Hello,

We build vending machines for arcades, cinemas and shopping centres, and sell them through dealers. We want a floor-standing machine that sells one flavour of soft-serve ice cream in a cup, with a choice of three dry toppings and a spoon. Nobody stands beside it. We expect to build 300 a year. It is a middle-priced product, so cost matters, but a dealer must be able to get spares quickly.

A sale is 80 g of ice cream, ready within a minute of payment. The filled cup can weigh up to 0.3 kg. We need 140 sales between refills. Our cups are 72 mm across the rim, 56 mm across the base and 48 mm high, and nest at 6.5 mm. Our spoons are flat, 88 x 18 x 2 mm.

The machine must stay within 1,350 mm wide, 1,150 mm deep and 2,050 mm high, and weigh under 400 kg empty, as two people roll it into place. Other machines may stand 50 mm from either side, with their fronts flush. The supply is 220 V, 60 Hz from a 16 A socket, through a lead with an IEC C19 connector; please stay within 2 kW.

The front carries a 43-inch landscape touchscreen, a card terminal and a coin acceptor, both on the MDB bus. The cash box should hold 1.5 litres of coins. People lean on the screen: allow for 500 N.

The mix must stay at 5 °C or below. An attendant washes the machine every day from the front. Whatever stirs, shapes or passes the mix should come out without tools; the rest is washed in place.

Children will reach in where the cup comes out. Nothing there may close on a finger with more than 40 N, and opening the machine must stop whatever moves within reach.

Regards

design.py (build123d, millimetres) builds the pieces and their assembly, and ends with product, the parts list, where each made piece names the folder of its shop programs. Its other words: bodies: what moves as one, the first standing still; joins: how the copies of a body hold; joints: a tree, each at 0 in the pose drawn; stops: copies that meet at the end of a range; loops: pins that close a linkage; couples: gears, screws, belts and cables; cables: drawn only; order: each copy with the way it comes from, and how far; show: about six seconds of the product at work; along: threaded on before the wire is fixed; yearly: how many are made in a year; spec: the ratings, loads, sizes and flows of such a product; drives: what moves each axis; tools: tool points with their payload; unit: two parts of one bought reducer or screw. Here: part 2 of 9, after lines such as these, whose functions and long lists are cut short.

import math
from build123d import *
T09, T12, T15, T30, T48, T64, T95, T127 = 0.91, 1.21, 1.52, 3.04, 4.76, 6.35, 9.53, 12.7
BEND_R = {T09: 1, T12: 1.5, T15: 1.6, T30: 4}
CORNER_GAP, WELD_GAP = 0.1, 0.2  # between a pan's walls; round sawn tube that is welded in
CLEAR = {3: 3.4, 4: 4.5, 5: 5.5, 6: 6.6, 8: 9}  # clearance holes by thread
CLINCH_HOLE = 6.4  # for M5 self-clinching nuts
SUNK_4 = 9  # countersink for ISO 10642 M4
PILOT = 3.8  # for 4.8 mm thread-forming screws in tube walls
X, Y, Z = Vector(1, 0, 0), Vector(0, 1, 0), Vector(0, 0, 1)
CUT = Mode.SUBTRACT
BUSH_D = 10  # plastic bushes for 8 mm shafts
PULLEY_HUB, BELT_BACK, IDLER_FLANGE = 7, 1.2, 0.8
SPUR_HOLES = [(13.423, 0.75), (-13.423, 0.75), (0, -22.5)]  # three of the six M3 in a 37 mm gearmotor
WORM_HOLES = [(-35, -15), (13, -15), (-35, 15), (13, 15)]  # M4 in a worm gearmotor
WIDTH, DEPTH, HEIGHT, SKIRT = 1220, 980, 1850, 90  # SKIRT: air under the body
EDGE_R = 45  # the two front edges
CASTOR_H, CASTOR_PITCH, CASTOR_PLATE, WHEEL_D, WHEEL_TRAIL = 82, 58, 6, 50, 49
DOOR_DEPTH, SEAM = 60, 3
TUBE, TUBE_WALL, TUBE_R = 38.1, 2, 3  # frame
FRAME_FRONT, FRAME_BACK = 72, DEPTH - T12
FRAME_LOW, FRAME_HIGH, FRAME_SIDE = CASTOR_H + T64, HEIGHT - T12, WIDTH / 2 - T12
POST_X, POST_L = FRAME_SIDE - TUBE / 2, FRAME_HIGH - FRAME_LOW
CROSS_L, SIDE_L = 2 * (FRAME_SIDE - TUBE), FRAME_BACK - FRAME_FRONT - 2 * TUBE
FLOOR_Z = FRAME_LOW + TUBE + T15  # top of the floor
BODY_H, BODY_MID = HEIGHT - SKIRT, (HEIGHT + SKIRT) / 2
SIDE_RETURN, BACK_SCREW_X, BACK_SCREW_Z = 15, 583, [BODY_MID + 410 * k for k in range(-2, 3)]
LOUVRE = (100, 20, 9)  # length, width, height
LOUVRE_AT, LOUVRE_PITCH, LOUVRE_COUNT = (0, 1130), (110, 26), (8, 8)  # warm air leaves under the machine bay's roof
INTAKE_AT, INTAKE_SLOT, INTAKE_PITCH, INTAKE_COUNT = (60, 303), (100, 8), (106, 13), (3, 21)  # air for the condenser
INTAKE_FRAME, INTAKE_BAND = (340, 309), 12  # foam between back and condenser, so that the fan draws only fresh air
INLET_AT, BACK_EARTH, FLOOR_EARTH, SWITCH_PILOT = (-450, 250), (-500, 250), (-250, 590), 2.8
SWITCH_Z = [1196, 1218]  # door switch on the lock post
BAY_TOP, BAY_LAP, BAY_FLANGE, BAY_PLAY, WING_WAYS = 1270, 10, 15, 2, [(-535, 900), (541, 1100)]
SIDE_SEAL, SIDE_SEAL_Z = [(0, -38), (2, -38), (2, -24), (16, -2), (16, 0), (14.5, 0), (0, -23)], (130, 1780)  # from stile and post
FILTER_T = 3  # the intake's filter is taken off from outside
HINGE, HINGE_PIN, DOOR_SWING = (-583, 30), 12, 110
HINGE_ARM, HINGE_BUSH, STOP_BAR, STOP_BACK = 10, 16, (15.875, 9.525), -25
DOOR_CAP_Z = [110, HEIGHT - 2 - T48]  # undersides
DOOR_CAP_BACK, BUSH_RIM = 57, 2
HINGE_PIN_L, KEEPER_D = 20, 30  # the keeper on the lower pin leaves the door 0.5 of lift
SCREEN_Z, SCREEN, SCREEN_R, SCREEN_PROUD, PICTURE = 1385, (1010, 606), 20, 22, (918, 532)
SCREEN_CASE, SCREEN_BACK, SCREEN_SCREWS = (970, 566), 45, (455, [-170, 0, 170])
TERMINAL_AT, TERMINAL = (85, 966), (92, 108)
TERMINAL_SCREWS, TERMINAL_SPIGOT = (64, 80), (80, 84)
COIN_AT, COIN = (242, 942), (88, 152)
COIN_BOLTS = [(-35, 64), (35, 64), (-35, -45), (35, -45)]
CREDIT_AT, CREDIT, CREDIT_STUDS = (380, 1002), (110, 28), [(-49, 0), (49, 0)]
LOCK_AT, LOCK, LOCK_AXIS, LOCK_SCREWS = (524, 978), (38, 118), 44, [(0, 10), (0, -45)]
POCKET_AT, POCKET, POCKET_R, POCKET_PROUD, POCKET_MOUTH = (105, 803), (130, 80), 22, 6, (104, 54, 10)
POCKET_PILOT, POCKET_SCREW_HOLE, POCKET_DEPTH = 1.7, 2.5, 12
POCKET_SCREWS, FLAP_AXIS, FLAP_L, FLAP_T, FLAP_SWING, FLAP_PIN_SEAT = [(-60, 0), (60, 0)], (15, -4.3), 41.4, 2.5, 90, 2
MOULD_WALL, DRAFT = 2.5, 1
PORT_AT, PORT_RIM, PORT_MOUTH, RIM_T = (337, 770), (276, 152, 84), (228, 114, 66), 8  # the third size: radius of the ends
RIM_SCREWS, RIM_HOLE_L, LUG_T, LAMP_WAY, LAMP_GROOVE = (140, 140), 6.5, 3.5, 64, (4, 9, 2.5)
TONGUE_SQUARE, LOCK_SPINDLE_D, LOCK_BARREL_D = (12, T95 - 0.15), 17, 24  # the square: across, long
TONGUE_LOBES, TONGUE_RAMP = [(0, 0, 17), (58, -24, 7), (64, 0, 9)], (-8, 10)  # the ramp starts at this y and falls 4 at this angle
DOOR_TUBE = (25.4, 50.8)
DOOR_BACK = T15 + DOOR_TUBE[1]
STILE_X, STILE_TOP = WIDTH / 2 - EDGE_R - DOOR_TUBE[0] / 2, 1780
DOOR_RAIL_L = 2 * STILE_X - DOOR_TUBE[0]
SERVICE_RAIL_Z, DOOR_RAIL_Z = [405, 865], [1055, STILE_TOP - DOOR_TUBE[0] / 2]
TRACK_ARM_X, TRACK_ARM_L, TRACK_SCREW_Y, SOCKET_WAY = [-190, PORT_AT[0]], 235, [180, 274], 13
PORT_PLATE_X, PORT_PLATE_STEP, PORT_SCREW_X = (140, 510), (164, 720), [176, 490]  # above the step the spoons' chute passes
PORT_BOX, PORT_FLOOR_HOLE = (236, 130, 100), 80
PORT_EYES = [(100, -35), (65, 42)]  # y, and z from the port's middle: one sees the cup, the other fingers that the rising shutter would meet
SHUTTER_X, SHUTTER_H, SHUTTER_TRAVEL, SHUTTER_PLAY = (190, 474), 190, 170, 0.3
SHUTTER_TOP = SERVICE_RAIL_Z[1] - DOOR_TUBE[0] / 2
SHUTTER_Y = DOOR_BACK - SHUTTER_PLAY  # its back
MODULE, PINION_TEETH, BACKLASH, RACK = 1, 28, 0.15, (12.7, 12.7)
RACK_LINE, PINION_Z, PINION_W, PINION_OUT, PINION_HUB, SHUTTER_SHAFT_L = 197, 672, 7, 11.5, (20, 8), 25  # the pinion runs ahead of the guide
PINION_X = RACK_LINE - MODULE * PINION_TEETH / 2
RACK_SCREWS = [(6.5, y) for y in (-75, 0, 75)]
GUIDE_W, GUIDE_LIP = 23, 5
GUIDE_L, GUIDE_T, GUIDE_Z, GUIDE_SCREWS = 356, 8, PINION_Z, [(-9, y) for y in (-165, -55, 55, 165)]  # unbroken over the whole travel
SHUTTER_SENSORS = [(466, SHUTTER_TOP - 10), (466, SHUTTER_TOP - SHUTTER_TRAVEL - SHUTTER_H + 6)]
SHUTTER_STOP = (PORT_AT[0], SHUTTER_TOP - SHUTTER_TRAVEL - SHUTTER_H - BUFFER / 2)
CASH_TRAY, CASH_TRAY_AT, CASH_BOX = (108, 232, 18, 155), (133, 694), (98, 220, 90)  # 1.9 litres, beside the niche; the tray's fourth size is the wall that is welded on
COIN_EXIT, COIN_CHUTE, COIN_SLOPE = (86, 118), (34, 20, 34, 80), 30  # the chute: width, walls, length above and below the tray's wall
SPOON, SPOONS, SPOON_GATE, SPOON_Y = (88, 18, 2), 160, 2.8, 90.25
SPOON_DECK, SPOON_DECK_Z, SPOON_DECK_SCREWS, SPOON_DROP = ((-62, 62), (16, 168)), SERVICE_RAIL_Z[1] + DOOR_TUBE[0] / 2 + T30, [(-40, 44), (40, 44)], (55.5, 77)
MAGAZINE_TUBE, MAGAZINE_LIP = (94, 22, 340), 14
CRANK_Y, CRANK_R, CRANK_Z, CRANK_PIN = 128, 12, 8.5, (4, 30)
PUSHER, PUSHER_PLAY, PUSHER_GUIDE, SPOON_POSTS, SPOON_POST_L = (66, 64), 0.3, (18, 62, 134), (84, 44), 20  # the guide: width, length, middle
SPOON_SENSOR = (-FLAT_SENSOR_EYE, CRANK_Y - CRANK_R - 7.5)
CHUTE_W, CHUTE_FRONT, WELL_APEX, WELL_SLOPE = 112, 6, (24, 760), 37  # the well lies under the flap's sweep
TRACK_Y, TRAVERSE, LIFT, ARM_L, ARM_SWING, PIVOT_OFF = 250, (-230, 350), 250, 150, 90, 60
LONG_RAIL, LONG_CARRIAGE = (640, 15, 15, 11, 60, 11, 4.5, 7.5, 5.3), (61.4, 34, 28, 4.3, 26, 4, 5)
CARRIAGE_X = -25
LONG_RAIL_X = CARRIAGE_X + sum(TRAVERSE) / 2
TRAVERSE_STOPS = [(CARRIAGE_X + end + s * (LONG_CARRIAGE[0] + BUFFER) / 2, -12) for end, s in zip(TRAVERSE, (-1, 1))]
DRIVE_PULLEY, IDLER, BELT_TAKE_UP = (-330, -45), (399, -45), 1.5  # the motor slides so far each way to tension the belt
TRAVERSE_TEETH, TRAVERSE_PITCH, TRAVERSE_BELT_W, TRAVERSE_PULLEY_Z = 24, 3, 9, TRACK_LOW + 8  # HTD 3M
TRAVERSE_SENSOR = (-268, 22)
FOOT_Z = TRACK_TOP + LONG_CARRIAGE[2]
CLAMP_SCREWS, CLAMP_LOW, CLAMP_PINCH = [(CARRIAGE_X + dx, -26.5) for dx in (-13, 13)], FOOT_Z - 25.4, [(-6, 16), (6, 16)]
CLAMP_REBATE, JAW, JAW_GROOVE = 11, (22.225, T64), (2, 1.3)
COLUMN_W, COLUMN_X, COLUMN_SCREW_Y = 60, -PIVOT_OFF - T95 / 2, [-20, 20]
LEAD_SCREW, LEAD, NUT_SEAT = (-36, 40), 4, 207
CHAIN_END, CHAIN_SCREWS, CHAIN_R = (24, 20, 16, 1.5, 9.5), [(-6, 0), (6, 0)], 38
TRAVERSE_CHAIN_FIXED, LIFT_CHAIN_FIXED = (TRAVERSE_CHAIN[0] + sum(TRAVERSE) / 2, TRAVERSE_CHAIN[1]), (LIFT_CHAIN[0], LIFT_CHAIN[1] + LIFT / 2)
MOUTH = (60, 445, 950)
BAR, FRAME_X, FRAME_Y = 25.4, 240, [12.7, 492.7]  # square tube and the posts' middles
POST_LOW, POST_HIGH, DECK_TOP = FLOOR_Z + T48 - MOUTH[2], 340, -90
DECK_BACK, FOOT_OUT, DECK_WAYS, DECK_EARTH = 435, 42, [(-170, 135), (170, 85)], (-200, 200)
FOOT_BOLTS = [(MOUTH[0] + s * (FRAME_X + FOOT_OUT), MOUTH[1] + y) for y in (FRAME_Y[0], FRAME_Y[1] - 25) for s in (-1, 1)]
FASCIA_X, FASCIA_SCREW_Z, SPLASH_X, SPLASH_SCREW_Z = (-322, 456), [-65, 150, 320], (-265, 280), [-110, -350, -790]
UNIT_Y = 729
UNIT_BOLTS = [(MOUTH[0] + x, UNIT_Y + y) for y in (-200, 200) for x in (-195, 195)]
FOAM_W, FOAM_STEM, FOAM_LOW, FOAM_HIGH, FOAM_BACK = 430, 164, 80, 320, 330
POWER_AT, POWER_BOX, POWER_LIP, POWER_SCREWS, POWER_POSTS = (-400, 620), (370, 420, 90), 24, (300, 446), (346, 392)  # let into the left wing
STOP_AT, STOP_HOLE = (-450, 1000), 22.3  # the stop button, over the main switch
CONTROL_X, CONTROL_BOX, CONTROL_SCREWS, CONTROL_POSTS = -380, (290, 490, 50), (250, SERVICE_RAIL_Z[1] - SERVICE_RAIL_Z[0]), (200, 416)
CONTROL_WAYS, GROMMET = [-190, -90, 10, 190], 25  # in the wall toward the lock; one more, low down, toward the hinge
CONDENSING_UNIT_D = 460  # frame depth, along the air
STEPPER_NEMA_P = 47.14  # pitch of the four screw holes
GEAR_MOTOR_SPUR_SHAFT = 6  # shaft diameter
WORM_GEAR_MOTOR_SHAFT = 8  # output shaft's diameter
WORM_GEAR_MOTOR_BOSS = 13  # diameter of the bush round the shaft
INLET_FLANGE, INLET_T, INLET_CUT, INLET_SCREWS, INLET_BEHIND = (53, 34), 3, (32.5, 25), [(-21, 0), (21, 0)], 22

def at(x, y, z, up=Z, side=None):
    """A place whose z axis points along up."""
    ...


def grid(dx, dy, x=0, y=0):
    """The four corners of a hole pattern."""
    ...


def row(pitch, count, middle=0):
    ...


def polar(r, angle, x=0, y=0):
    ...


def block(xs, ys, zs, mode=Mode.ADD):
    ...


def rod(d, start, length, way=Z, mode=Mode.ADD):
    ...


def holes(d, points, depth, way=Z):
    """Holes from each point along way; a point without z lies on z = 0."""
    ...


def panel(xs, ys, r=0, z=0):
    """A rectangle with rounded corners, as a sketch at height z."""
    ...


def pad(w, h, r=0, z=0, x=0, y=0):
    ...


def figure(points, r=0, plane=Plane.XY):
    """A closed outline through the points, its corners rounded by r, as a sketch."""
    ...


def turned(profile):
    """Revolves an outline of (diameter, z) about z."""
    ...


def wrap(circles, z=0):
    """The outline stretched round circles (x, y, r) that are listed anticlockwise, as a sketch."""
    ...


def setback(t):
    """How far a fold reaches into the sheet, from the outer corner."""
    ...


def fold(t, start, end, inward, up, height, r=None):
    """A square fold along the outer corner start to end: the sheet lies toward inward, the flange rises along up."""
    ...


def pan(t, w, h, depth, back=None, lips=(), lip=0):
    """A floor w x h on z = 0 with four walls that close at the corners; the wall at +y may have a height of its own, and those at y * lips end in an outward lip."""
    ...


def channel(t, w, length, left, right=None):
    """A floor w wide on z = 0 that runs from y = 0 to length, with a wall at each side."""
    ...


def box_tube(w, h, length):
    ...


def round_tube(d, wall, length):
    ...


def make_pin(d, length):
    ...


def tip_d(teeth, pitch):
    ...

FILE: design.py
def make_guide_carriage(rail, size):
    length, wide, high, gap, pitch, thread, deep = size
    with BuildPart() as carriage:
        block((-length / 2, length / 2), (-wide / 2, wide / 2), (gap, high - 0.5))
        block((8 - length / 2, length / 2 - 8), (-wide / 2, wide / 2), (gap, high))
        block((-length / 2, length / 2), (-rail[1] / 2 - 0.04, rail[1] / 2 + 0.04), (0, rail[2] + 0.04), CUT)
        for s in (-1, 1):  # the rows of balls
            block((-length / 2, length / 2), (s * (rail[3] / 2 + 0.04), s * wide / 2), (0.5 * rail[2] + 0.04, 0.75 * rail[2] - 0.04))
        holes(thread, [(*p, high) for p in grid(pitch, pitch)], deep, -Z)
    return carriage.part


# ---------------------------------------------------------------- cabinet
def make_hinge_post():
    with BuildPart() as post:
        box_tube(TUBE, TUBE, POST_L)
    return post.part


def make_lock_post():
    with BuildPart() as post:
        box_tube(TUBE, TUBE, POST_L)
        holes(SWITCH_PILOT, [(-TUBE / 2, 0, z - FRAME_LOW) for z in SWITCH_Z], TUBE_WALL, X)
    return post.part


def make_rear_post():
    """The right one is the left one upside down."""
    with BuildPart() as post:
        box_tube(TUBE, TUBE, POST_L)
        holes(PILOT, [(POST_X - BACK_SCREW_X, TUBE / 2, POST_L / 2 + z - BODY_MID) for z in BACK_SCREW_Z], TUBE_WALL, -Y)
    return post.part


def make_cross_rail():
    with BuildPart() as rail:
        box_tube(TUBE, TUBE, CROSS_L)
    return rail.part


def make_side_rail():
    with BuildPart() as rail:
        box_tube(TUBE, TUBE, SIDE_L)
    return rail.part


def make_floor():
    with BuildPart() as floor:
        with BuildSketch():
            add(panel((1 - FRAME_SIDE, FRAME_SIDE - 1), (FRAME_FRONT + 4, FRAME_BACK - 4)))
            with Locations(*grid(2 * FRAME_SIDE, FRAME_BACK - FRAME_FRONT, 0, (FRAME_FRONT + FRAME_BACK) / 2)):
                Rectangle(2 * TUBE + 2, 2 * TUBE + 2, mode=CUT)
            with Locations((-410, 700), (460, 700)):  # warm air leaves through the floor too
                with GridLocations(90, 24, 2, 14):
                    SlotOverall(75, 8, mode=CUT)
        extrude(amount=T15)
        holes(CLEAR[8], UNIT_BOLTS + FOOT_BOLTS, T15)
        holes(CLEAR[5], [FLOOR_EARTH], T15)
    return floor.part


def make_roof():
    with BuildPart() as roof:
        extrude(pad(2 * FRAME_SIDE - 1, FRAME_BACK - FRAME_FRONT - 1), T12)
    return roof.part


def make_side_panel():
    """Outer face on z = 0, front edge on x = 0; the rear edge wraps the post."""
    length = DEPTH - DOOR_DEPTH - SEAM
    with BuildPart() as side:
        block((0, length - setback(T12)), (-BODY_H / 2, BODY_H / 2), (0, T12))
        fold(T12, (length, -BODY_H / 2, 0), (length, BODY_H / 2, 0), -X, Z, SIDE_RETURN)
    return side.part


def make_wing(s):
    """Beside the freezer on side s, seen from the front, its back on z = 0; x and y count as in the cabinet."""
    outer, step = s * (FRAME_SIDE - WELD_GAP), MOUTH[2] + DECK_TOP + 6
    low, high = (MOUTH[0] + edges[s > 0] - s * BAY_LAP for edges in (SPLASH_X, FASCIA_X))
    foot, over_foot = MOUTH[0] + s * (FRAME_X + FOOT_OUT + 16), FLOOR_Z + T48 + 0.75
    with BuildPart() as wing:
        extrude(figure([(outer, FLOOR_Z), (foot, FLOOR_Z), (foot, over_foot), (low, over_foot), (low, step), (high, step), (high, BAY_TOP - T12), (outer, BAY_TOP - T12)]), T12, dir=Z)
        extrude(pad(TUBE, TUBE + 2 * WELD_GAP, 0, 0, s * POST_X, BODY_MID), T12, mode=CUT)
        holes(GROMMET, [WING_WAYS[s > 0]], T12)
        if s < 0:
            extrude(pad(POWER_BOX[0] + 1, POWER_BOX[1] + 2 * BEND_R[T12] + 0.5, 0, 0, *POWER_AT), T12, mode=CUT)
            holes(CLINCH_HOLE, grid(*POWER_SCREWS, *POWER_AT), T12)
            holes(STOP_HOLE, [STOP_AT], T12)
    return wing.part


def make_left_wing():
    return make_wing(-1)


def make_right_wing():
    return make_wing(1)


def make_bay_roof():
    """Its top on z = 0. The hopper's casing and the freezer's front posts slide into it from the front."""
    side, back = FRAME_SIDE - WELD_GAP, FRAME_BACK - 0.5
    casing, posts, flange = FOAM_W / 2 + T09 + BAY_PLAY, FRAME_X + BAR / 2 + BAY_PLAY, POST_X - TUBE / 2 - WELD_GAP
    with BuildPart() as roof:
        extrude(panel((-side, side), (MOUTH[1], FRAME_BACK - TUBE)), -T12)
        extrude(panel((-flange, flange), (MOUTH[1], back - setback(T12))), -T12)
        fold(T12, (-flange, back, 0), (flange, back, 0), -Y, -Z, BAY_FLANGE)
        for wide, deep in ((casing, FOAM_BACK + T09), (posts, BAR)):
            extrude(pad(2 * wide, 2 * (deep + BAY_PLAY), 0, 0, *MOUTH[:2]), -T12, mode=CUT)
    return roof.part


def from_behind(x, z):
    return -x, z - BODY_MID


def field(middle, pitch, count):
    return [from_behind(x, z) for x in row(pitch[0], count[0], middle[0]) for z in row(pitch[1], count[1], middle[1])]


def louvre_places():
    return field(LOUVRE_AT, LOUVRE_PITCH, LOUVRE_COUNT)


def intake_places():
    return field(INTAKE_AT, INTAKE_PITCH, INTAKE_COUNT)


def back_screws():
    return [(s * BACK_SCREW_X, z - BODY_MID + (FRAME_LOW + FRAME_HIGH) / 2 - BODY_MID) for s in (-1, 1) for z in BACK_SCREW_Z]


def earth_stud():
    return from_behind(*BACK_EARTH)


def make_back_panel():
    """Seen from behind, inner face on z = 0."""
    long, wide, high = LOUVRE
    with BuildPart() as hood:
        extrude(figure([(-wide / 2, 0), (wide / 2, 0), (-wide / 2, high)], plane=Plane.YZ), long / 2, both=True)
        extrude(figure([(-long / 2, 0), (long / 2, 0), (long / 2 - high, high), (high - long / 2, high)], plane=Plane.XZ), wide, both=True, mode=Mode.INTERSECT)
    with BuildPart() as louvre:
        block((-long / 2, long / 2), (-wide / 2, wide / 2), (0, T12))
        add(Pos(0, 0, T12) * hood.part)
        add(hood.part, mode=CUT)
    inlet = from_behind(*INLET_AT)
    with BuildPart() as back:
        with BuildSketch():
            Rectangle(WIDTH - 2 * SIDE_RETURN - 2, BODY_H)
            with Locations(*louvre_places()):
                Rectangle(long, wide, mode=CUT)
            with Locations(*intake_places()):
                SlotOverall(*INTAKE_SLOT, mode=CUT)
            with Locations(inlet):  # IEC 60320 C20
                Rectangle(*INLET_CUT, mode=CUT)
        extrude(amount=T12)
        holes(CLEAR[5], [*back_screws(), earth_stud()], T12)
        holes(CLEAR[3], shifted(INLET_SCREWS, inlet), T12)
        with Locations(*louvre_places()):
            add(louvre.part)
    return back.part


def make_intake_frame():
    """Foam strip 28 thick, as the condenser's fins squeeze it."""
    wide, high = INTAKE_FRAME
    gap = FRAME_BACK - (UNIT_Y + CONDENSING_UNIT_D / 2 - 8)
    with BuildPart() as frame:
        extrude(pad(wide, high), gap)
        extrude(pad(wide - 2 * INTAKE_BAND, high - 2 * INTAKE_BAND), gap, mode=CUT)
    return frame.part


def make_intake_filter():
    """The magnetic frame and its bars; the mesh is left undrawn."""
    wide, high = INTAKE_FRAME
    with BuildPart() as frame:
        with BuildSketch():
            RectangleRounded(wide, high, 6)
            with GridLocations(INTAKE_PITCH[0], 1, INTAKE_COUNT[0], 1):
                RectangleRounded(INTAKE_SLOT[0] + 2, high - 2 * INTAKE_BAND, 3, mode=CUT)
        extrude(amount=FILTER_T)
    return frame.part


def make_castor_pad():
    with BuildPart() as plate:
        extrude(pad(110, 84, 6), T64)
        holes(6, grid(CASTOR_PITCH, CASTOR_PITCH), T64)
    return plate.part


def make_castor_plate():
    with BuildPart() as plate:
        extrude(pad(73, 73, 7, -CASTOR_PLATE), CASTOR_PLATE)
        rod(56, (0, 0, -9), 4)  # ball race
        holes(CLEAR[6], grid(CASTOR_PITCH, CASTOR_PITCH), CASTOR_PLATE, -Z)
    return plate.part


def make_castor_body():
    axle = WHEEL_D / 2 - CASTOR_H
    with BuildPart() as body:
        turned([(12, -9), (62, -9), (66, -13), (66, -70), (62, -74), (50, -74), (50, -56), (12, -56), (12, -51), (52, -51), (52, -19), (12, -19)])
        block((-17, 21), (-40, 40), (-51, -19), CUT)  # windows for the thumb wheel
        extrude(wrap([(-WHEEL_TRAIL, axle, 13), (-26, -62, 8), (-26, -18, 8), (-38, -20, 8)]).moved(at(0, 19, 0, -Y)), 38)
        rod(WHEEL_D + 4, (-WHEEL_TRAIL, -13, axle), 26, Y, CUT)
        rod(50, (0, 0, -80), 24, mode=CUT)
        rod(52, (0, 0, -51), 32, mode=CUT)
        rod(8, (-WHEEL_TRAIL, -20, axle), 40, Y)
    return body.part


def make_castor_wheel():
    with BuildPart() as wheel:
        rod(WHEEL_D, (-WHEEL_TRAIL, -12.5, WHEEL_D / 2 - CASTOR_H), 25, Y)
        fillet(wheel.edges().filter_by(GeomType.CIRCLE), 4)
        holes(8.1, [(-WHEEL_TRAIL, -13, WHEEL_D / 2 - CASTOR_H)], 26, Y)
    return wheel.part


def make_castor_foot():
    with BuildPart() as foot:
        rod(48, (0, 0, -46), 20)  # thumb wheel
        holes(7, [(*polar(25, 36 * k), -46) for k in range(10)], 20)
        rod(12, (0, 0, -62), 50)
        rod(47, (0, 0, -75), 14)
    return foot.part


def make_hinge_plate():
    """A swan neck that reaches the pin from the right, clear of the door's edge as it swings in."""
    reach = FRAME_FRONT - HINGE[1]
    with BuildPart() as plate:
        with BuildSketch() as outline:
            add(figure([(0, -17), (70, -17), (110, reach), (46, reach), (46, HINGE_ARM), (0, HINGE_ARM)]))
            fillet(outline.vertices().filter_by_position(Axis.Y, -20, 20).filter_by_position(Axis.X, 20, 80), 5)
            with Locations((0, -3)):
                Circle(15)
        extrude(amount=T127)
        holes(HINGE_PIN, [(0, 0)], T127)
    return plate.part


def make_hinge_pin():
    """ISO 8733, tapped M6."""
    with BuildPart() as pin:
        add(make_pin(HINGE_PIN, HINGE_PIN_L))
        holes(6, [(0, 0, HINGE_PIN_L)], 12, -Z)
    return pin.part


def make_hinge_keeper():
    """It laps the door's lower cap, so that the door can't be levered off its pins; it is out of reach while the door is shut."""
    with BuildPart() as keeper:
        round_tube(KEEPER_D, (KEEPER_D - CLEAR[6]) / 2, T48)
    return keeper.part


def make_door_seal():
    """15 thick, as the shut door squeezes it."""
    with BuildPart() as seal:
        extrude(pad(FRAME_FRONT - DOOR_CAP_BACK, 10, 3), 1020)
        extrude(pad(FRAME_FRONT - DOOR_CAP_BACK - 4, 6, 1), 1020, mode=CUT)
    return seal.part


def make_side_seal():
    """Its lip as the shut door bends it against the post."""
    with BuildPart() as seal:
        extrude(figure(SIDE_SEAL), SIDE_SEAL_Z[1] - SIDE_SEAL_Z[0], dir=Z)
    return seal.part


def make_door_switch():
    with BuildPart() as switch:
        extrude(panel((-16, 14), (-18, 18), 2), 16)
        rod(7, (-16, 0, 11), FRAME_FRONT + TUBE / 2 - DOOR_BACK - 16, -X)
        holes(3.9, [(0, -11), (0, 11)], 16)
    return switch.part


# ---------------------------------------------------------------- door
def shifted(points, origin):
    return [(x + origin[0], y + origin[1]) for x, y in points]


def port_outline(size, grow=0, z=0):
    """Flat above and below, with bulging ends, as a sketch."""
    wide, high, r = size
    with BuildSketch(Plane.XY.offset(z)) as sketch:
        SlotOverall(wide + 2 * grow, 2 * (r + grow))
        Rectangle(2 * wide, high + 2 * grow, mode=Mode.INTERSECT)
        fillet(sketch.vertices().filter_by(lambda v: abs(v.Y) > 1), 25 + grow)
    return sketch.sketch


def make_door_skin():
    """Seen from the front, outer face on z = 0; y counts from the floor."""
    flat = WIDTH / 2 - EDGE_R
    lock = (LOCK_AT[0], LOCK_AT[1] + LOCK_AXIS)
    with BuildPart() as skin:
        with BuildSketch():
            add(panel((-flat, flat), (SKIRT, HEIGHT)))
            add(pad(SCREEN_CASE[0] + 4, SCREEN_CASE[1] + 4, 4, 0, 0, SCREEN_Z), mode=CUT)
            add(pad(46, 114, 2, 0, COIN_AT[0], COIN_AT[1] + 4), mode=CUT)
            add(pad(88, 22, 2, 0, *CREDIT_AT), mode=CUT)
            add(mouth(MOULD_WALL + 0.5, 0).moved(Pos(*POCKET_AT)), mode=CUT)
            with Locations(PORT_AT):
                add(port_outline(PORT_MOUTH, MOULD_WALL + 0.5), mode=CUT)
        extrude(amount=-T15)
        for s in (-1, 1):
            fold(T15, (s * WIDTH / 2, SKIRT, 0), (s * WIDTH / 2, HEIGHT, 0), X * -s, -Z, DOOR_DEPTH, EDGE_R - T15)
        holes(20.5, [TERMINAL_AT], T15, -Z)
        holes(LOCK_BARREL_D + 0.5, [lock], T15, -Z)
        holes(CLEAR[4], grid(*TERMINAL_SCREWS, *TERMINAL_AT) + shifted(LOCK_SCREWS, LOCK_AT), T15, -Z)
        holes(CLEAR[3], shifted(COIN_BOLTS, COIN_AT) + shifted(CREDIT_STUDS, CREDIT_AT) + grid(*RIM_SCREWS, *PORT_AT), T15, -Z)
        holes(POCKET_SCREW_HOLE, shifted(POCKET_SCREWS, POCKET_AT), T15, -Z)
        holes(CLEAR[4], [(PORT_AT[0], PORT_AT[1] + LAMP_WAY)], T15, -Z)  # the lamp's lead
    return skin.part


def stop_face(y):
    """The x of the stop's slanted face, from the hinge: it lies on the hinge plate's arm when the door is fully open."""
    swing = math.radians(DOOR_SWING)
    return (y * math.cos(swing) - HINGE_ARM) / math.sin(swing)


def make_door_stop():
    back = DOOR_CAP_BACK - HINGE[1]
    near = back - STOP_BAR[0]
    with BuildPart() as stop:
        extrude(figure([(STOP_BACK, near), (stop_face(near), near), (stop_face(back), back), (STOP_BACK, back)]), STOP_BAR[1])
    return stop.part


def make_door_cap():
    inner = WIDTH / 2 - T15 - 0.1
    with BuildPart() as cap:
        with BuildSketch() as outline:
            add(panel((-inner, inner), (T15 + 0.1, DOOR_CAP_BACK)))
            fillet(outline.vertices().group_by(Axis.Y)[0], EDGE_R - T15 - 0.1)
        extrude(amount=T48)
        holes(HINGE_BUSH, [HINGE], T48)
    return cap.part


def make_door_stile():
    with BuildPart() as stile:
        box_tube(*DOOR_TUBE, STILE_TOP - DOOR_CAP_Z[0] - T48)
    return stile.part


def make_door_rail():
    with BuildPart() as rail:
        box_tube(*DOOR_TUBE[::-1], DOOR_RAIL_L)
    return rail.part


def make_service_rail():
    """It carries the port plate and the control box on its back, the upper one also the spoon dispenser on its top."""
    with BuildPart() as rail:
        box_tube(*DOOR_TUBE[::-1], DOOR_RAIL_L)
        holes(PILOT, [(DOOR_TUBE[1] / 2, 0, DOOR_RAIL_L / 2 + x) for x in PORT_SCREW_X + row(CONTROL_SCREWS[0], 2, CONTROL_X)], TUBE_WALL, -X)
        holes(PILOT, [(y - T15 - DOOR_TUBE[1] / 2, DOOR_TUBE[0] / 2, DOOR_RAIL_L / 2 + POCKET_AT[0] + x) for x, y in SPOON_DECK_SCREWS], TUBE_WALL, -Y)
    return rail.part


def make_track_arm():
    with BuildPart() as arm:
        box_tube(*DOOR_TUBE[::-1], TRACK_ARM_L)
        holes(CLEAR[5], [(0, -DOOR_TUBE[0] / 2, y - DOOR_BACK) for y in TRACK_SCREW_Y], TUBE_WALL, Y)
        holes(SOCKET_WAY, [(0, DOOR_TUBE[0] / 2, y - DOOR_BACK) for y in TRACK_SCREW_Y], TUBE_WALL, -Y)  # way for nut and socket
    return arm.part


def screen_screws():
    return [(s * SCREEN_SCREWS[0], y) for s in (-1, 1) for y in SCREEN_SCREWS[1]]


def make_screen_case():
    with BuildPart() as case:
        extrude(pad(*SCREEN, SCREEN_R), SCREEN_PROUD)
        fillet(case.edges().group_by(Axis.Z)[-1], 2)
        extrude(pad(SCREEN[0] - 7, SCREEN[1] - 7, SCREEN_R - 3.5, SCREEN_PROUD), -4, mode=CUT)
        extrude(pad(*SCREEN_CASE, 4), -SCREEN_BACK)
        holes(5, [(*p, -SCREEN_BACK) for p in screen_screws()], 10)
    return case.part


def make_screen_glass():
    with BuildPart() as glass:
        extrude(pad(SCREEN[0] - 7, SCREEN[1] - 7, SCREEN_R - 3.5, SCREEN_PROUD), -4)
        extrude(pad(PICTURE[0] + 3, PICTURE[1] + 3, 0, SCREEN_PROUD), -4, mode=CUT)
    return glass.part


def make_screen_panel():
    with BuildPart() as picture:
        extrude(pad(*PICTURE, 0, SCREEN_PROUD), -4)
    return picture.part


def make_screen_bracket():
    """A Z whose foot, on z = 0, is welded to the door skin; the monitor's back is screwed to it."""
    top, half, web = SCREEN_BACK, 200, SCREEN_CASE[0] / 2 + 8 - SCREEN_SCREWS[0]
    with BuildPart() as bracket:
        block((-14, web + T15 - setback(T15)), (-half, half), (top - T15, top))
        fold(T15, (web + T15, -half, top), (web + T15, half, top), -X, -Z, top - setback(T15))
        fold(T15, (web, -half, 0), (web, half, 0), Z, X, 20)
        holes(CLEAR[5], [(0, y, top) for y in SCREEN_SCREWS[1]], T15, -Z)
    return bracket.part


def make_terminal_base():
    with BuildPart() as base:
        extrude(pad(*TERMINAL, 9), 12)
        extrude(pad(*TERMINAL_SPIGOT, 5, 12), 3)
        holes(4, grid(*TERMINAL_SCREWS), 8)
        rod(16, (0, 0, -10), 10)  # MDB socket
    return base.part


def terminal_face(depth=0):
    """The terminal's face leans back toward the top."""
    return Plane((0, 0, 29 - depth), x_dir=X, z_dir=(0, math.sin(math.radians(6)), math.cos(math.radians(6))))


def make_terminal_shell():
    with BuildPart() as shell:
        extrude(pad(*TERMINAL, 9, 12), 30)
        split(bisect_by=terminal_face(), keep=Keep.BOTTOM)
        fillet(shell.faces().sort_by(Axis.Z)[-1].edges(), 5)
        extrude(pad(*TERMINAL_SPIGOT, 5, 12), 3, mode=CUT)
        extrude(terminal_face() * pad(54, 20, 2, y=26), -2, mode=CUT)
        extrude(terminal_face() * pad(72, 20, 2, y=-32), -2, mode=CUT)
        with Locations(terminal_face()):
            with Locations(*[(x, 8) for x in row(15, 4)]):  # keys
                Cylinder(4.5, 3)
            with Locations((0, -8)):  # contactless pad
                Cylinder(9, 1.6, mode=CUT)
            with Locations((0, 44)):  # lamp
                Cylinder(2.5, 4, mode=CUT)
            with Locations((0, -84)):  # thumb scoop at the card slot
                Cylinder(42, 16, mode=CUT)
    return shell.part


def make_terminal_display():
    with BuildPart() as display:
        extrude(terminal_face() * pad(54, 20, 2, -2, y=26), 1.2)
    return display.part


def make_terminal_slot():
    with BuildPart() as slot:
        extrude(terminal_face() * pad(72, 20, 2, -2, y=-32), 2)
        extrude(terminal_face() * pad(56, 2, 0, -1.2, y=-37), 2, mode=CUT)
    return slot.part


def make_coin_plate():
    with BuildPart() as plate:
        extrude(pad(*COIN, 3), 4)
        chamfer(plate.edges().group_by(Axis.Z)[-1], 1.5)
        with Locations((0, 44, 4)):  # the round boss of the coin slot
            Cone(26, 23, 4, align=(Align.CENTER, Align.CENTER, Align.MIN))
        extrude(pad(26, 36, 5, 4, y=-52), 7)  # return cup
        extrude(pad(3.6, 36, 1, y=44), 9, mode=CUT)
        extrude(pad(4, 46, 1, y=-42), 12, mode=CUT)
        extrude(pad(14, 20, 3, 4, y=-58), 8, mode=CUT)
        for s in (-1, 1):
            extrude(pad(5, 22, 2, 3, s * 28, -2), 1, mode=CUT)
        holes(CLEAR[3], COIN_BOLTS, 4)
    return plate.part


def make_coin_mechanism():
    with BuildPart() as case:
        block((-22, 22), (-52, 60), (-120, 0))
        block((-2, 2), (26, 58), (-40, 0), CUT)
        block((-2, 2), (-52, -10), [-y for y in COIN_EXIT], CUT)  # good coins drop into the chute
    return case.part


def make_credit_case():
    with BuildPart() as case:
        extrude(pad(*CREDIT, 3), 4)
        extrude(pad(CREDIT[0] - 6, CREDIT[1] - 6, 2, 2), 2, mode=CUT)
        extrude(pad(86, 20, 1), -24)
        for p in CREDIT_STUDS:
            rod(3, (*p, -8), 8)
    return case.part


def make_credit_lens():
    with BuildPart() as lens:
        extrude(pad(CREDIT[0] - 6, CREDIT[1] - 6, 2, 2), 3)
        fillet(lens.edges().group_by(Axis.Z)[-1], 1)
    return lens.part


def make_lock_housing():
    reach = FRAME_FRONT + TUBE
    with BuildPart() as housing:
        extrude(pad(*LOCK, 3), 10)
        chamfer(housing.edges().group_by(Axis.Z)[-1], 1)
        extrude(pad(28, 28, 2, 10, y=-40), 1.5)  # cover of the keyhole
        rod(LOCK_BARREL_D, (0, LOCK_AXIS, -reach), reach)
        holes(LOCK_SPINDLE_D + 0.1, [(0, LOCK_AXIS, -reach)], reach + 10)
        holes(4, LOCK_SCREWS, 8)
    return housing.part


def make_lock_handle():
    with BuildPart() as handle:
        extrude(panel((-13, 13), (-66, 11), 3, 10.1), 4.5)
        chamfer(handle.edges().group_by(Axis.Z)[-1], 1.2)
    return handle.part


def make_lock_spindle():
    reach, (square, long) = FRAME_FRONT + TUBE + 0.1, TONGUE_SQUARE
    with BuildPart() as spindle:
        rod(LOCK_SPINDLE_D, (0, 0, -reach), reach + 10.1)
        extrude(pad(square, square, 0, -reach), -long)
        holes(8, [(0, 0, -reach - long)], 20)
    return spindle.part


def make_lock_plate():
    """Welded across the corner of stile and rail, it carries the lock's barrel."""
    with BuildPart() as plate:
        extrude(panel((-29, 26), (-27, 42), 5), T48)
        holes(LOCK_BARREL_D + 0.5, [(0, 0)], T48)
    return plate.part


def make_lock_tongue(ground=True):
    """Its lower lobe meets the post first, and the ramp draws the door in against the seals."""
    start, angle = TONGUE_RAMP
    with BuildPart() as tongue:
        extrude(wrap(TONGUE_LOBES), T95)
        extrude(pad(TONGUE_SQUARE[0] + 0.15, TONGUE_SQUARE[0] + 0.15), T95, mode=CUT)
        if ground:
            split(bisect_by=Plane((0, start, T95), z_dir=Z.rotate(Axis.X, angle)), keep=Keep.BOTTOM)
    return tongue.part


def mouth(grow, z):
    return pad(POCKET_MOUTH[0] + 2 * grow, POCKET_MOUTH[1] + 2 * grow, POCKET_MOUTH[2] + grow, z)


def make_spoon_pocket(drilled=True):
    """A moulded sleeve with a hollow bezel; a rib under its roof keeps the flap from swinging out."""
    depth, roof, behind = POCKET_DEPTH, POCKET_MOUTH[1] / 2, FLAP_AXIS[1] - FLAP_T / 2
    with BuildPart() as pocket:
        extrude(pad(*POCKET, POCKET_R), POCKET_PROUD, taper=2 * DRAFT)
        fillet(pocket.edges().group_by(Axis.Z)[-1], 3)
        with BuildPart(mode=CUT):  # cored out from behind, but for the screws' bosses
            extrude(pad(POCKET[0] - 2 * MOULD_WALL, POCKET[1] - 2 * MOULD_WALL, POCKET_R - MOULD_WALL), 3, taper=2 * DRAFT)
            loft([mouth(MOULD_WALL, 0), mouth(MOULD_WALL + 2, 3)], mode=CUT)
            block((-POCKET[0], POCKET[0]), (-2.3, 2.3), (0, 3), CUT)
        extrude(mouth(MOULD_WALL, 0), depth, -Z, taper=DRAFT)
        extrude(mouth(0, 0), depth, -Z, taper=DRAFT, mode=CUT)
        loft([mouth(0, 0), mouth(4, POCKET_PROUD)], mode=CUT)
        loft([panel((-0.6, 0.6), (roof - 5, roof + 0.5), 0, behind), panel((-1.1, 1.1), (roof - 6, roof + 0.5), 0, -depth)])
        holes(POCKET_PILOT, POCKET_SCREWS, 5.1)
        if drilled:
            holes(FLAP_PIN_SEAT, [(-60, *FLAP_AXIS)], 120, X)
    return pocket.part


def make_spoon_flap():
    """It hangs from its pin, along x."""
    half, top = POCKET_MOUTH[0] / 2 - 1, FLAP_L - 2 * FLAP_AXIS[0]
    with BuildPart() as flap:
        extrude(panel((-half, half), (-FLAP_L, top), POCKET_MOUTH[2], -FLAP_T / 2), FLAP_T)
        rod(5, (-half, 0, 0), 2 * half, X)
        holes(2.3, [(-60, 0, 0)], 120, X)
    return flap.part


def lamp_groove(z, depth, inset=0, mode=CUT):
    with BuildSketch(Plane.XY.offset(z)) as band:
        add(port_outline(PORT_MOUTH, LAMP_GROOVE[1] - inset))
        add(port_outline(PORT_MOUTH, LAMP_GROOVE[0] + inset), mode=CUT)
    extrude(band.sketch, depth, mode=mode)


def make_port_rim():
    with BuildPart() as rim:
        extrude(port_outline(PORT_RIM), RIM_T)
        extrude(port_outline(PORT_MOUTH), RIM_T, mode=CUT)
        lamp_groove(0, LAMP_GROOVE[2])
        holes(3, grid(*RIM_SCREWS), RIM_HOLE_L)
    return rim.part


def make_port_lamp():
    with BuildPart() as lamp:
        lamp_groove(0.5, 2, 0.5, Mode.ADD)
    return lamp.part


def make_port_liner():
    depth = SHUTTER_Y - T30 - 1
    with BuildPart() as liner:
        extrude(port_outline(PORT_MOUTH, MOULD_WALL), -T15)
        extrude(port_outline(PORT_MOUTH, MOULD_WALL, -T15), depth - T15, -Z, taper=DRAFT)
        for x, y in grid(*RIM_SCREWS):  # lugs
            extrude(pad(16, 18, 3, -T15, x, y - math.copysign(3, y)), -LUG_T)
        extrude(port_outline(PORT_MOUTH), depth, -Z, taper=DRAFT, mode=CUT)
        holes(CLEAR[3], grid(*RIM_SCREWS), 6, -Z)
    return liner.part


def guide_places():
    """Each guide's rebate starts just outside the shutter's edge: x, z and the way it is turned."""
    return [(x + s * SHUTTER_PLAY, GUIDE_Z, s) for x, s in zip(SHUTTER_X, (-1, 1))]


def guide_screws():
    return [(x - s * dx, z + dz) for x, z, s in guide_places() for dx, dz in GUIDE_SCREWS]


def guide_shaft_way():
    """Where the motor's shaft passes the left guide."""
    return PINION_X - SHUTTER_X[0] + SHUTTER_PLAY, 0


def make_port_plate():
    """Seen from the front, with x and y as the machine's x and z; two legs straddle the track's arm."""
    (left, right), (step, shoulder), low, high = PORT_PLATE_X, PORT_PLATE_STEP, SERVICE_RAIL_Z[0] - 12, SERVICE_RAIL_Z[1] + 12
    with BuildPart() as plate:
        extrude(figure([(left, low), (left + 50, low), (left + 50, 470), (right - 50, 470), (right - 50, low), (right, low), (right, high), (step, high), (step, shoulder), (left, shoulder)], 6), T30)
        extrude(port_outline(PORT_MOUTH).moved(Pos(*PORT_AT)), T30, mode=CUT)
        extrude(panel((225, 440), (510, 675), 15), T30, mode=CUT)
        holes(CLEAR[5], [(x, z) for x in PORT_SCREW_X for z in SERVICE_RAIL_Z], T30)
        holes(3, guide_screws(), T30)
        holes(4, [SHUTTER_STOP], T30)
        holes(8, SHUTTER_SENSORS, T30)
        holes(WORM_GEAR_MOTOR_BOSS + 0.2, [(PINION_X, PINION_Z)], T30)
        with Locations(*[(x, y, T30) for x, y in shifted(WORM_HOLES, (PINION_X, PINION_Z))]):  # guide and shutter pass over these
            CounterSinkHole(CLEAR[4] / 2, SUNK_4 / 2, counter_sink_angle=90)
    return plate.part


def make_port_box():
    """The closed niche behind the shutter, back wall on z = 0; the cup rises through its floor. Its corners are welded."""
    wide, high, deep = PORT_BOX
    cup = deep + DOOR_BACK + T30 - (TRACK_Y - ARM_L)
    with BuildPart() as niche:
        pan(T12, wide, high, deep)
        holes(PORT_FLOOR_HOLE, [(0, -high / 2, cup)], T12, Y)
        holes(8.3, [(wide / 2, z, deep + DOOR_BACK + T30 - y) for y, z in PORT_EYES], T12, -X)
    return niche.part


def make_port_drip_tray():
    """It catches what runs through the niche's floor, and pulls off for washing."""
    with BuildPart() as tray:
        extrude(pad(270, 98, 12), 25, taper=-10)
        extrude(pad(268.6, 96.6, 11.3, 0.8), 24.2, taper=-10, mode=CUT)
    return tray.part


def make_shutter():
    wide = SHUTTER_X[1] - SHUTTER_X[0]
    with BuildPart() as shutter:
        extrude(pad(wide, SHUTTER_H, 4), T30)
        holes(3, shifted(RACK_SCREWS, (RACK_LINE - sum(SHUTTER_X) / 2, 0)), T30)
    return shutter.part


def make_shutter_guide():
    with BuildPart() as guide:
        block((GUIDE_LIP - GUIDE_W, GUIDE_LIP), (-GUIDE_L / 2, GUIDE_L / 2), (0, GUIDE_T))
        block((0, GUIDE_LIP), (-GUIDE_L / 2, GUIDE_L / 2), (0, T30 + 2 * SHUTTER_PLAY), CUT)
        holes(CLEAR[3], GUIDE_SCREWS, GUIDE_T)
        holes(WORM_GEAR_MOTOR_SHAFT + 1, [guide_shaft_way()], GUIDE_T)
    return guide.part


def rack_gaps():
    """One gap faces the pinion's middle when the shutter is shut."""
    first = PINION_Z - (SHUTTER_TOP - SHUTTER_H / 2)
    return [first + k * math.pi * MODULE for k in range(-2, 57)]


def make_shutter_rack():
    """The pitch line lies on x = 0 and the teeth point to -x."""
    half, flank = (math.pi * MODULE / 2 + BACKLASH) / 2, math.tan(math.radians(20))
    gap = [(-2 * MODULE, -half - 2 * MODULE * flank), (1.25 * MODULE, 1.25 * MODULE * flank - half), (1.25 * MODULE, half - 1.25 * MODULE * flank), (-2 * MODULE, half + 2 * MODULE * flank)]
    with BuildPart() as rack:
        with BuildSketch():
            add(panel((-MODULE, RACK[0] - MODULE), (1 - SHUTTER_H / 2, SHUTTER_H / 2 - 1)))
            with Locations(*[(0, y) for y in rack_gaps()]):
                add(figure(gap), mode=CUT)
        extrude(amount=RACK[1])
        holes(CLEAR[3], RACK_SCREWS, RACK[1])
    return rack.part


def make_shutter_pinion():
    """Involute teeth on z = 0, one of them on +x, and a hub with a set screw toward +x."""
    pitch = MODULE * PINION_TEETH / 2
    base = pitch * math.cos(math.radians(20))
    involute = lambda r: math.sqrt(max(r * r - base * base, 0)) / base - math.acos(min(base / r, 1))
    half = lambda r: math.degrees((math.pi * MODULE / 2 - BACKLASH) / (2 * pitch) + involute(pitch) - involute(r))
    radii = [pitch + MODULE * k for k in (-1.25, -0.7, 0, 0.5, 1)]
    with BuildPart() as pinion:
        with BuildSketch():
            with BuildLine():
                for k in range(PINION_TEETH):
                    mid, step = 360 * k / PINION_TEETH, 360 / PINION_TEETH
                    rise, fall = [polar(r, mid - half(r)) for r in radii], [polar(r, mid + half(r)) for r in radii[::-1]]
                    Spline(*rise)
                    Line(rise[-1], fall[0])
                    Spline(*fall)
                    Line(fall[-1], polar(radii[0], mid + step - half(radii[0])))
            make_face()
        extrude(amount=PINION_W)
        rod(PINION_HUB[0], (0, 0, PINION_W), PINION_HUB[1])
        holes(WORM_GEAR_MOTOR_SHAFT, [(0, 0)], PINION_W + PINION_HUB[1])
        holes(4, [(0, 0, PINION_W + PINION_HUB[1] / 2)], PINION_HUB[0], X)
    return pinion.part


def make_cash_tray():
    """The seat of the cash box; y runs toward the niche."""
    with BuildPart() as tray:
        pan(T30, *CASH_TRAY)
    return tray.part


def make_cash_box():
    """It lifts out by the lip at its end."""
    with BuildPart() as box:
        pan(T09, *CASH_BOX, lips=(-1,), lip=18)
    return box.part


def make_coin_chute():
    wide, walls, above, below = COIN_CHUTE
    with BuildPart() as chute:
        channel(T12, wide + 2 * T12, above + below, walls)
    return chute.part


# ---------------------------------------------------------------- spoon dispenser
def spoon_posts():
    return grid(*SPOON_POSTS, 0, PUSHER_GUIDE[2])


def make_spoon_deck():
    """It is screwed on top of the door's rail; a spoon drops through the slot behind the rail."""
    with BuildPart() as deck:
        extrude(panel(*SPOON_DECK, 5), -T30)
        extrude(pad(MAGAZINE_TUBE[0], SPOON_DROP[1] - SPOON_DROP[0], 2, y=sum(SPOON_DROP) / 2), -T30, mode=CUT)
        holes(2 * CRANK_R + CRANK_PIN[0] + 2, [(0, CRANK_Y)], T30, -Z)
        holes(CLEAR[5], SPOON_DECK_SCREWS, T30, -Z)
        holes(CLEAR[4], spoon_posts(), T30, -Z)
        holes(3, [SPOON_SENSOR], T30, -Z)
    return deck.part


def make_spoon_magazine():
    """Its front lies on z = 0 and y runs up. Only the ends stand on the deck: one spoon passes under the rest, two don't."""
    wide, deep, high = MAGAZINE_TUBE
    with BuildPart() as magazine:
        channel(T12, wide, high, deep - setback(T12))
        for s in (-1, 1):
            fold(T12, (s * wide / 2, 0, deep), (s * wide / 2, high, deep), -Z, X * -s, MAGAZINE_LIP)
        for span in ((0, setback(T12) + 1), (deep - setback(T12) - 1, deep)):
            block((-wide, wide), (0, SPOON_GATE), span, CUT)
    return magazine.part


def make_spoon_stack():
    long, wide, thick = SPOON
    with BuildPart() as stack:
        extrude(wrap([(wide / 2 - long / 2, 0, wide / 2), (long / 2 - 6, 0, 6)]), SPOONS * thick)
    return stack.part


def make_spoon_pusher():
    wide, long = PUSHER
    with BuildPart() as pusher:
        with BuildSketch():
            add(pad(wide, long, 2, y=SPOON_DROP[1] + long / 2))
            with Locations((0, CRANK_Y - CRANK_R)):
                SlotCenterToCenter(2 * CRANK_R + 2, CRANK_PIN[0] + 0.25, mode=CUT)
        extrude(amount=T15)
    return pusher.part


def make_pusher_guide():
    """Its screws stand on x = 0, and the rebate faces +x."""
    wide, long, _ = PUSHER_GUIDE
    edge = (SPOON_POSTS[0] - PUSHER[0]) / 2 - PUSHER_PLAY
    with BuildPart() as guide:
        block((edge + 4 - wide, edge + 4), (-long / 2, long / 2), (0, T64))
        block((edge, edge + 4), (-long / 2, long / 2), (0, T15 + PUSHER_PLAY), CUT)
        holes(CLEAR[4], [(0, y) for y in row(SPOON_POSTS[1], 2)], T64)
    return guide.part


def make_spoon_motor_plate():
    with BuildPart() as plate:
        extrude(pad(SPOON_POSTS[0] + 14, SPOON_POSTS[1] + 14, 5, y=PUSHER_GUIDE[2] - CRANK_Y), T30)
        holes(12.3, [(0, 0)], T30)
        holes(CLEAR[3], [(x, -y) for x, y in SPUR_HOLES], T30)
        holes(CLEAR[4], shifted(spoon_posts(), (0, -CRANK_Y)), T30)
    return plate.part

def make_spoon_crank():
    """The pin stands toward -y, the set screw toward +y."""
    with BuildPart() as crank:
        extrude(wrap([(0, -CRANK_R, 7), (0, 0, 11)]), T127)
        holes(GEAR_MOTOR_SPUR_SHAFT, [(0, 0)], T127)
        holes(CRANK_PIN[0], [(0, -CRANK_R)], T127)
        holes(3, [(0, 0, T127 / 2)], 11, Y)
    return crank.part


def hood_z():
    return POCKET_AT[1] + FLAP_AXIS[0] + FLAP_T / 2


def make_spoon_chute():
    """Its back lies on z = 0 and y runs up to the deck; the cheeks reach under the rail to the pocket."""
    back, low, top = SPOON_DROP[1] + T12, WELL_APEX[1] - 6, SPOON_DECK_Z - T30
    with BuildPart() as chute:
        channel(T12, CHUTE_W, top - low, back - CHUTE_FRONT)
        block((-CHUTE_W, CHUTE_W), (POCKET_AT[1] + POCKET_MOUTH[1] / 2 + 3 - low, top), (back - DOOR_BACK - 0.5, back), CUT)
    return chute.part


def make_spoon_well():
    """The long slope lies on z = 0, with the apex on y = 0; the short one ends behind the pocket's sill."""
    half, slope = CHUTE_W / 2 - T12 - 0.1, math.radians(WELL_SLOPE)
    side = [(half, setback(T12)), (half, (SPOON_DROP[1] - 2 - WELL_APEX[0]) / math.cos(slope)), (half - 2, (SPOON_DROP[1] - 0.1 - WELL_APEX[0]) / math.cos(slope))]
    with BuildPart() as well:
        extrude(figure(side + [(-x, y) for x, y in side[::-1]]), T12, dir=Z)
        fold(T12, (-half, 0, 0), (half, 0, 0), Y, Z, (WELL_APEX[0] - POCKET_DEPTH - 0.5) / math.sin(slope))
    return well.part


def make_spoon_hood():
    """The flap stops under it, and its walls keep spoons and fingers out of the door."""
    with BuildPart() as hood:
        channel(T12, DOOR_BACK - POCKET_DEPTH - 0.5, CHUTE_W - 2 * T12 - 0.2, 12, SERVICE_RAIL_Z[1] - DOOR_TUBE[0] / 2 - 0.5 - hood_z())
    return hood.part


# ---------------------------------------------------------------- cup carrier
def make_track():
    with BuildPart() as track:
        extrude(figure([(-365, -115), (10, -115), (30, -82), (425, -82), (425, 34), (-365, 34)], 6), T127)
        holes(4, [(x, 0) for x in row(LONG_RAIL[4], LONG_RAIL[5], LONG_RAIL_X)] + TRAVERSE_STOPS, T127)
        extrude(Pos(*DRIVE_PULLEY) * wrap([(s * BELT_TAKE_UP, 0, 38.5 / 2) for s in (-1, 1)]), T127, mode=CUT)  # NEMA 23 face
        holes(5 + 2 * BELT_TAKE_UP, grid(STEPPER_NEMA_P, STEPPER_NEMA_P, *DRIVE_PULLEY), T127)
        holes(5, [IDLER], T127)
        holes(CLEAR[5], [(x, y - TRACK_Y) for x in TRACK_ARM_X for y in TRACK_SCREW_Y], T127)
        holes(3, [TRAVERSE_SENSOR, *shifted(CHAIN_SCREWS, TRAVERSE_CHAIN_FIXED)], T127)
    return track.part


def belt_inside():
    """Where the inner face of the traverse belt's near run lies."""
    return DRIVE_PULLEY[1] + tip_d(TRAVERSE_TEETH, TRAVERSE_PITCH) / 2 + 0.02


def make_belt_clamp():
    """Its face for the belt lies on z = 0, toward the front; y runs up to the foot."""
    high, back = FOOT_Z - CLAMP_LOW, BELT_BACK
    with BuildPart() as clamp:
        block((-19, 19), (0, high), (back - T127, back))
        block((-19, 19), (0, CLAMP_REBATE), (0, back), CUT)
        holes(3, [(*p, back) for p in CLAMP_PINCH], T127, -Z)
        holes(4, [(x - CARRIAGE_X, high, belt_inside() + back - y) for x, y in CLAMP_SCREWS], 10, -Y)
    return clamp.part


def jaw_grooves():
    return row(TRAVERSE_PITCH, 12)


def make_belt_jaw():
    """Its grooves take six teeth of each of the belt's ends."""
    wide, deep = JAW_GROOVE
    with BuildPart() as jaw:
        block((-19, 19), (0, JAW[0]), (0, JAW[1]))
        with BuildSketch():
            with Locations(*[(x, 0) for x in jaw_grooves()]):
                SlotCenterToCenter(2 * CLAMP_REBATE, wide, 90)
        extrude(amount=deep, mode=CUT)
        holes(CLEAR[3], CLAMP_PINCH, JAW[1])
    return jaw.part


def make_column_foot():
    with BuildPart() as foot:
        extrude(figure([(-72, -34), (-4, -34), (-4, 24), (-24, 52), (-48, 52), (-72, 30)], 4), T95)
        holes(CLEAR[4], grid(LONG_CARRIAGE[4], LONG_CARRIAGE[4], CARRIAGE_X) + CLAMP_SCREWS + [(COLUMN_X, y) for y in COLUMN_SCREW_Y], T95)
        holes(BUSH_D, [LEAD_SCREW], T95)
    return foot.part
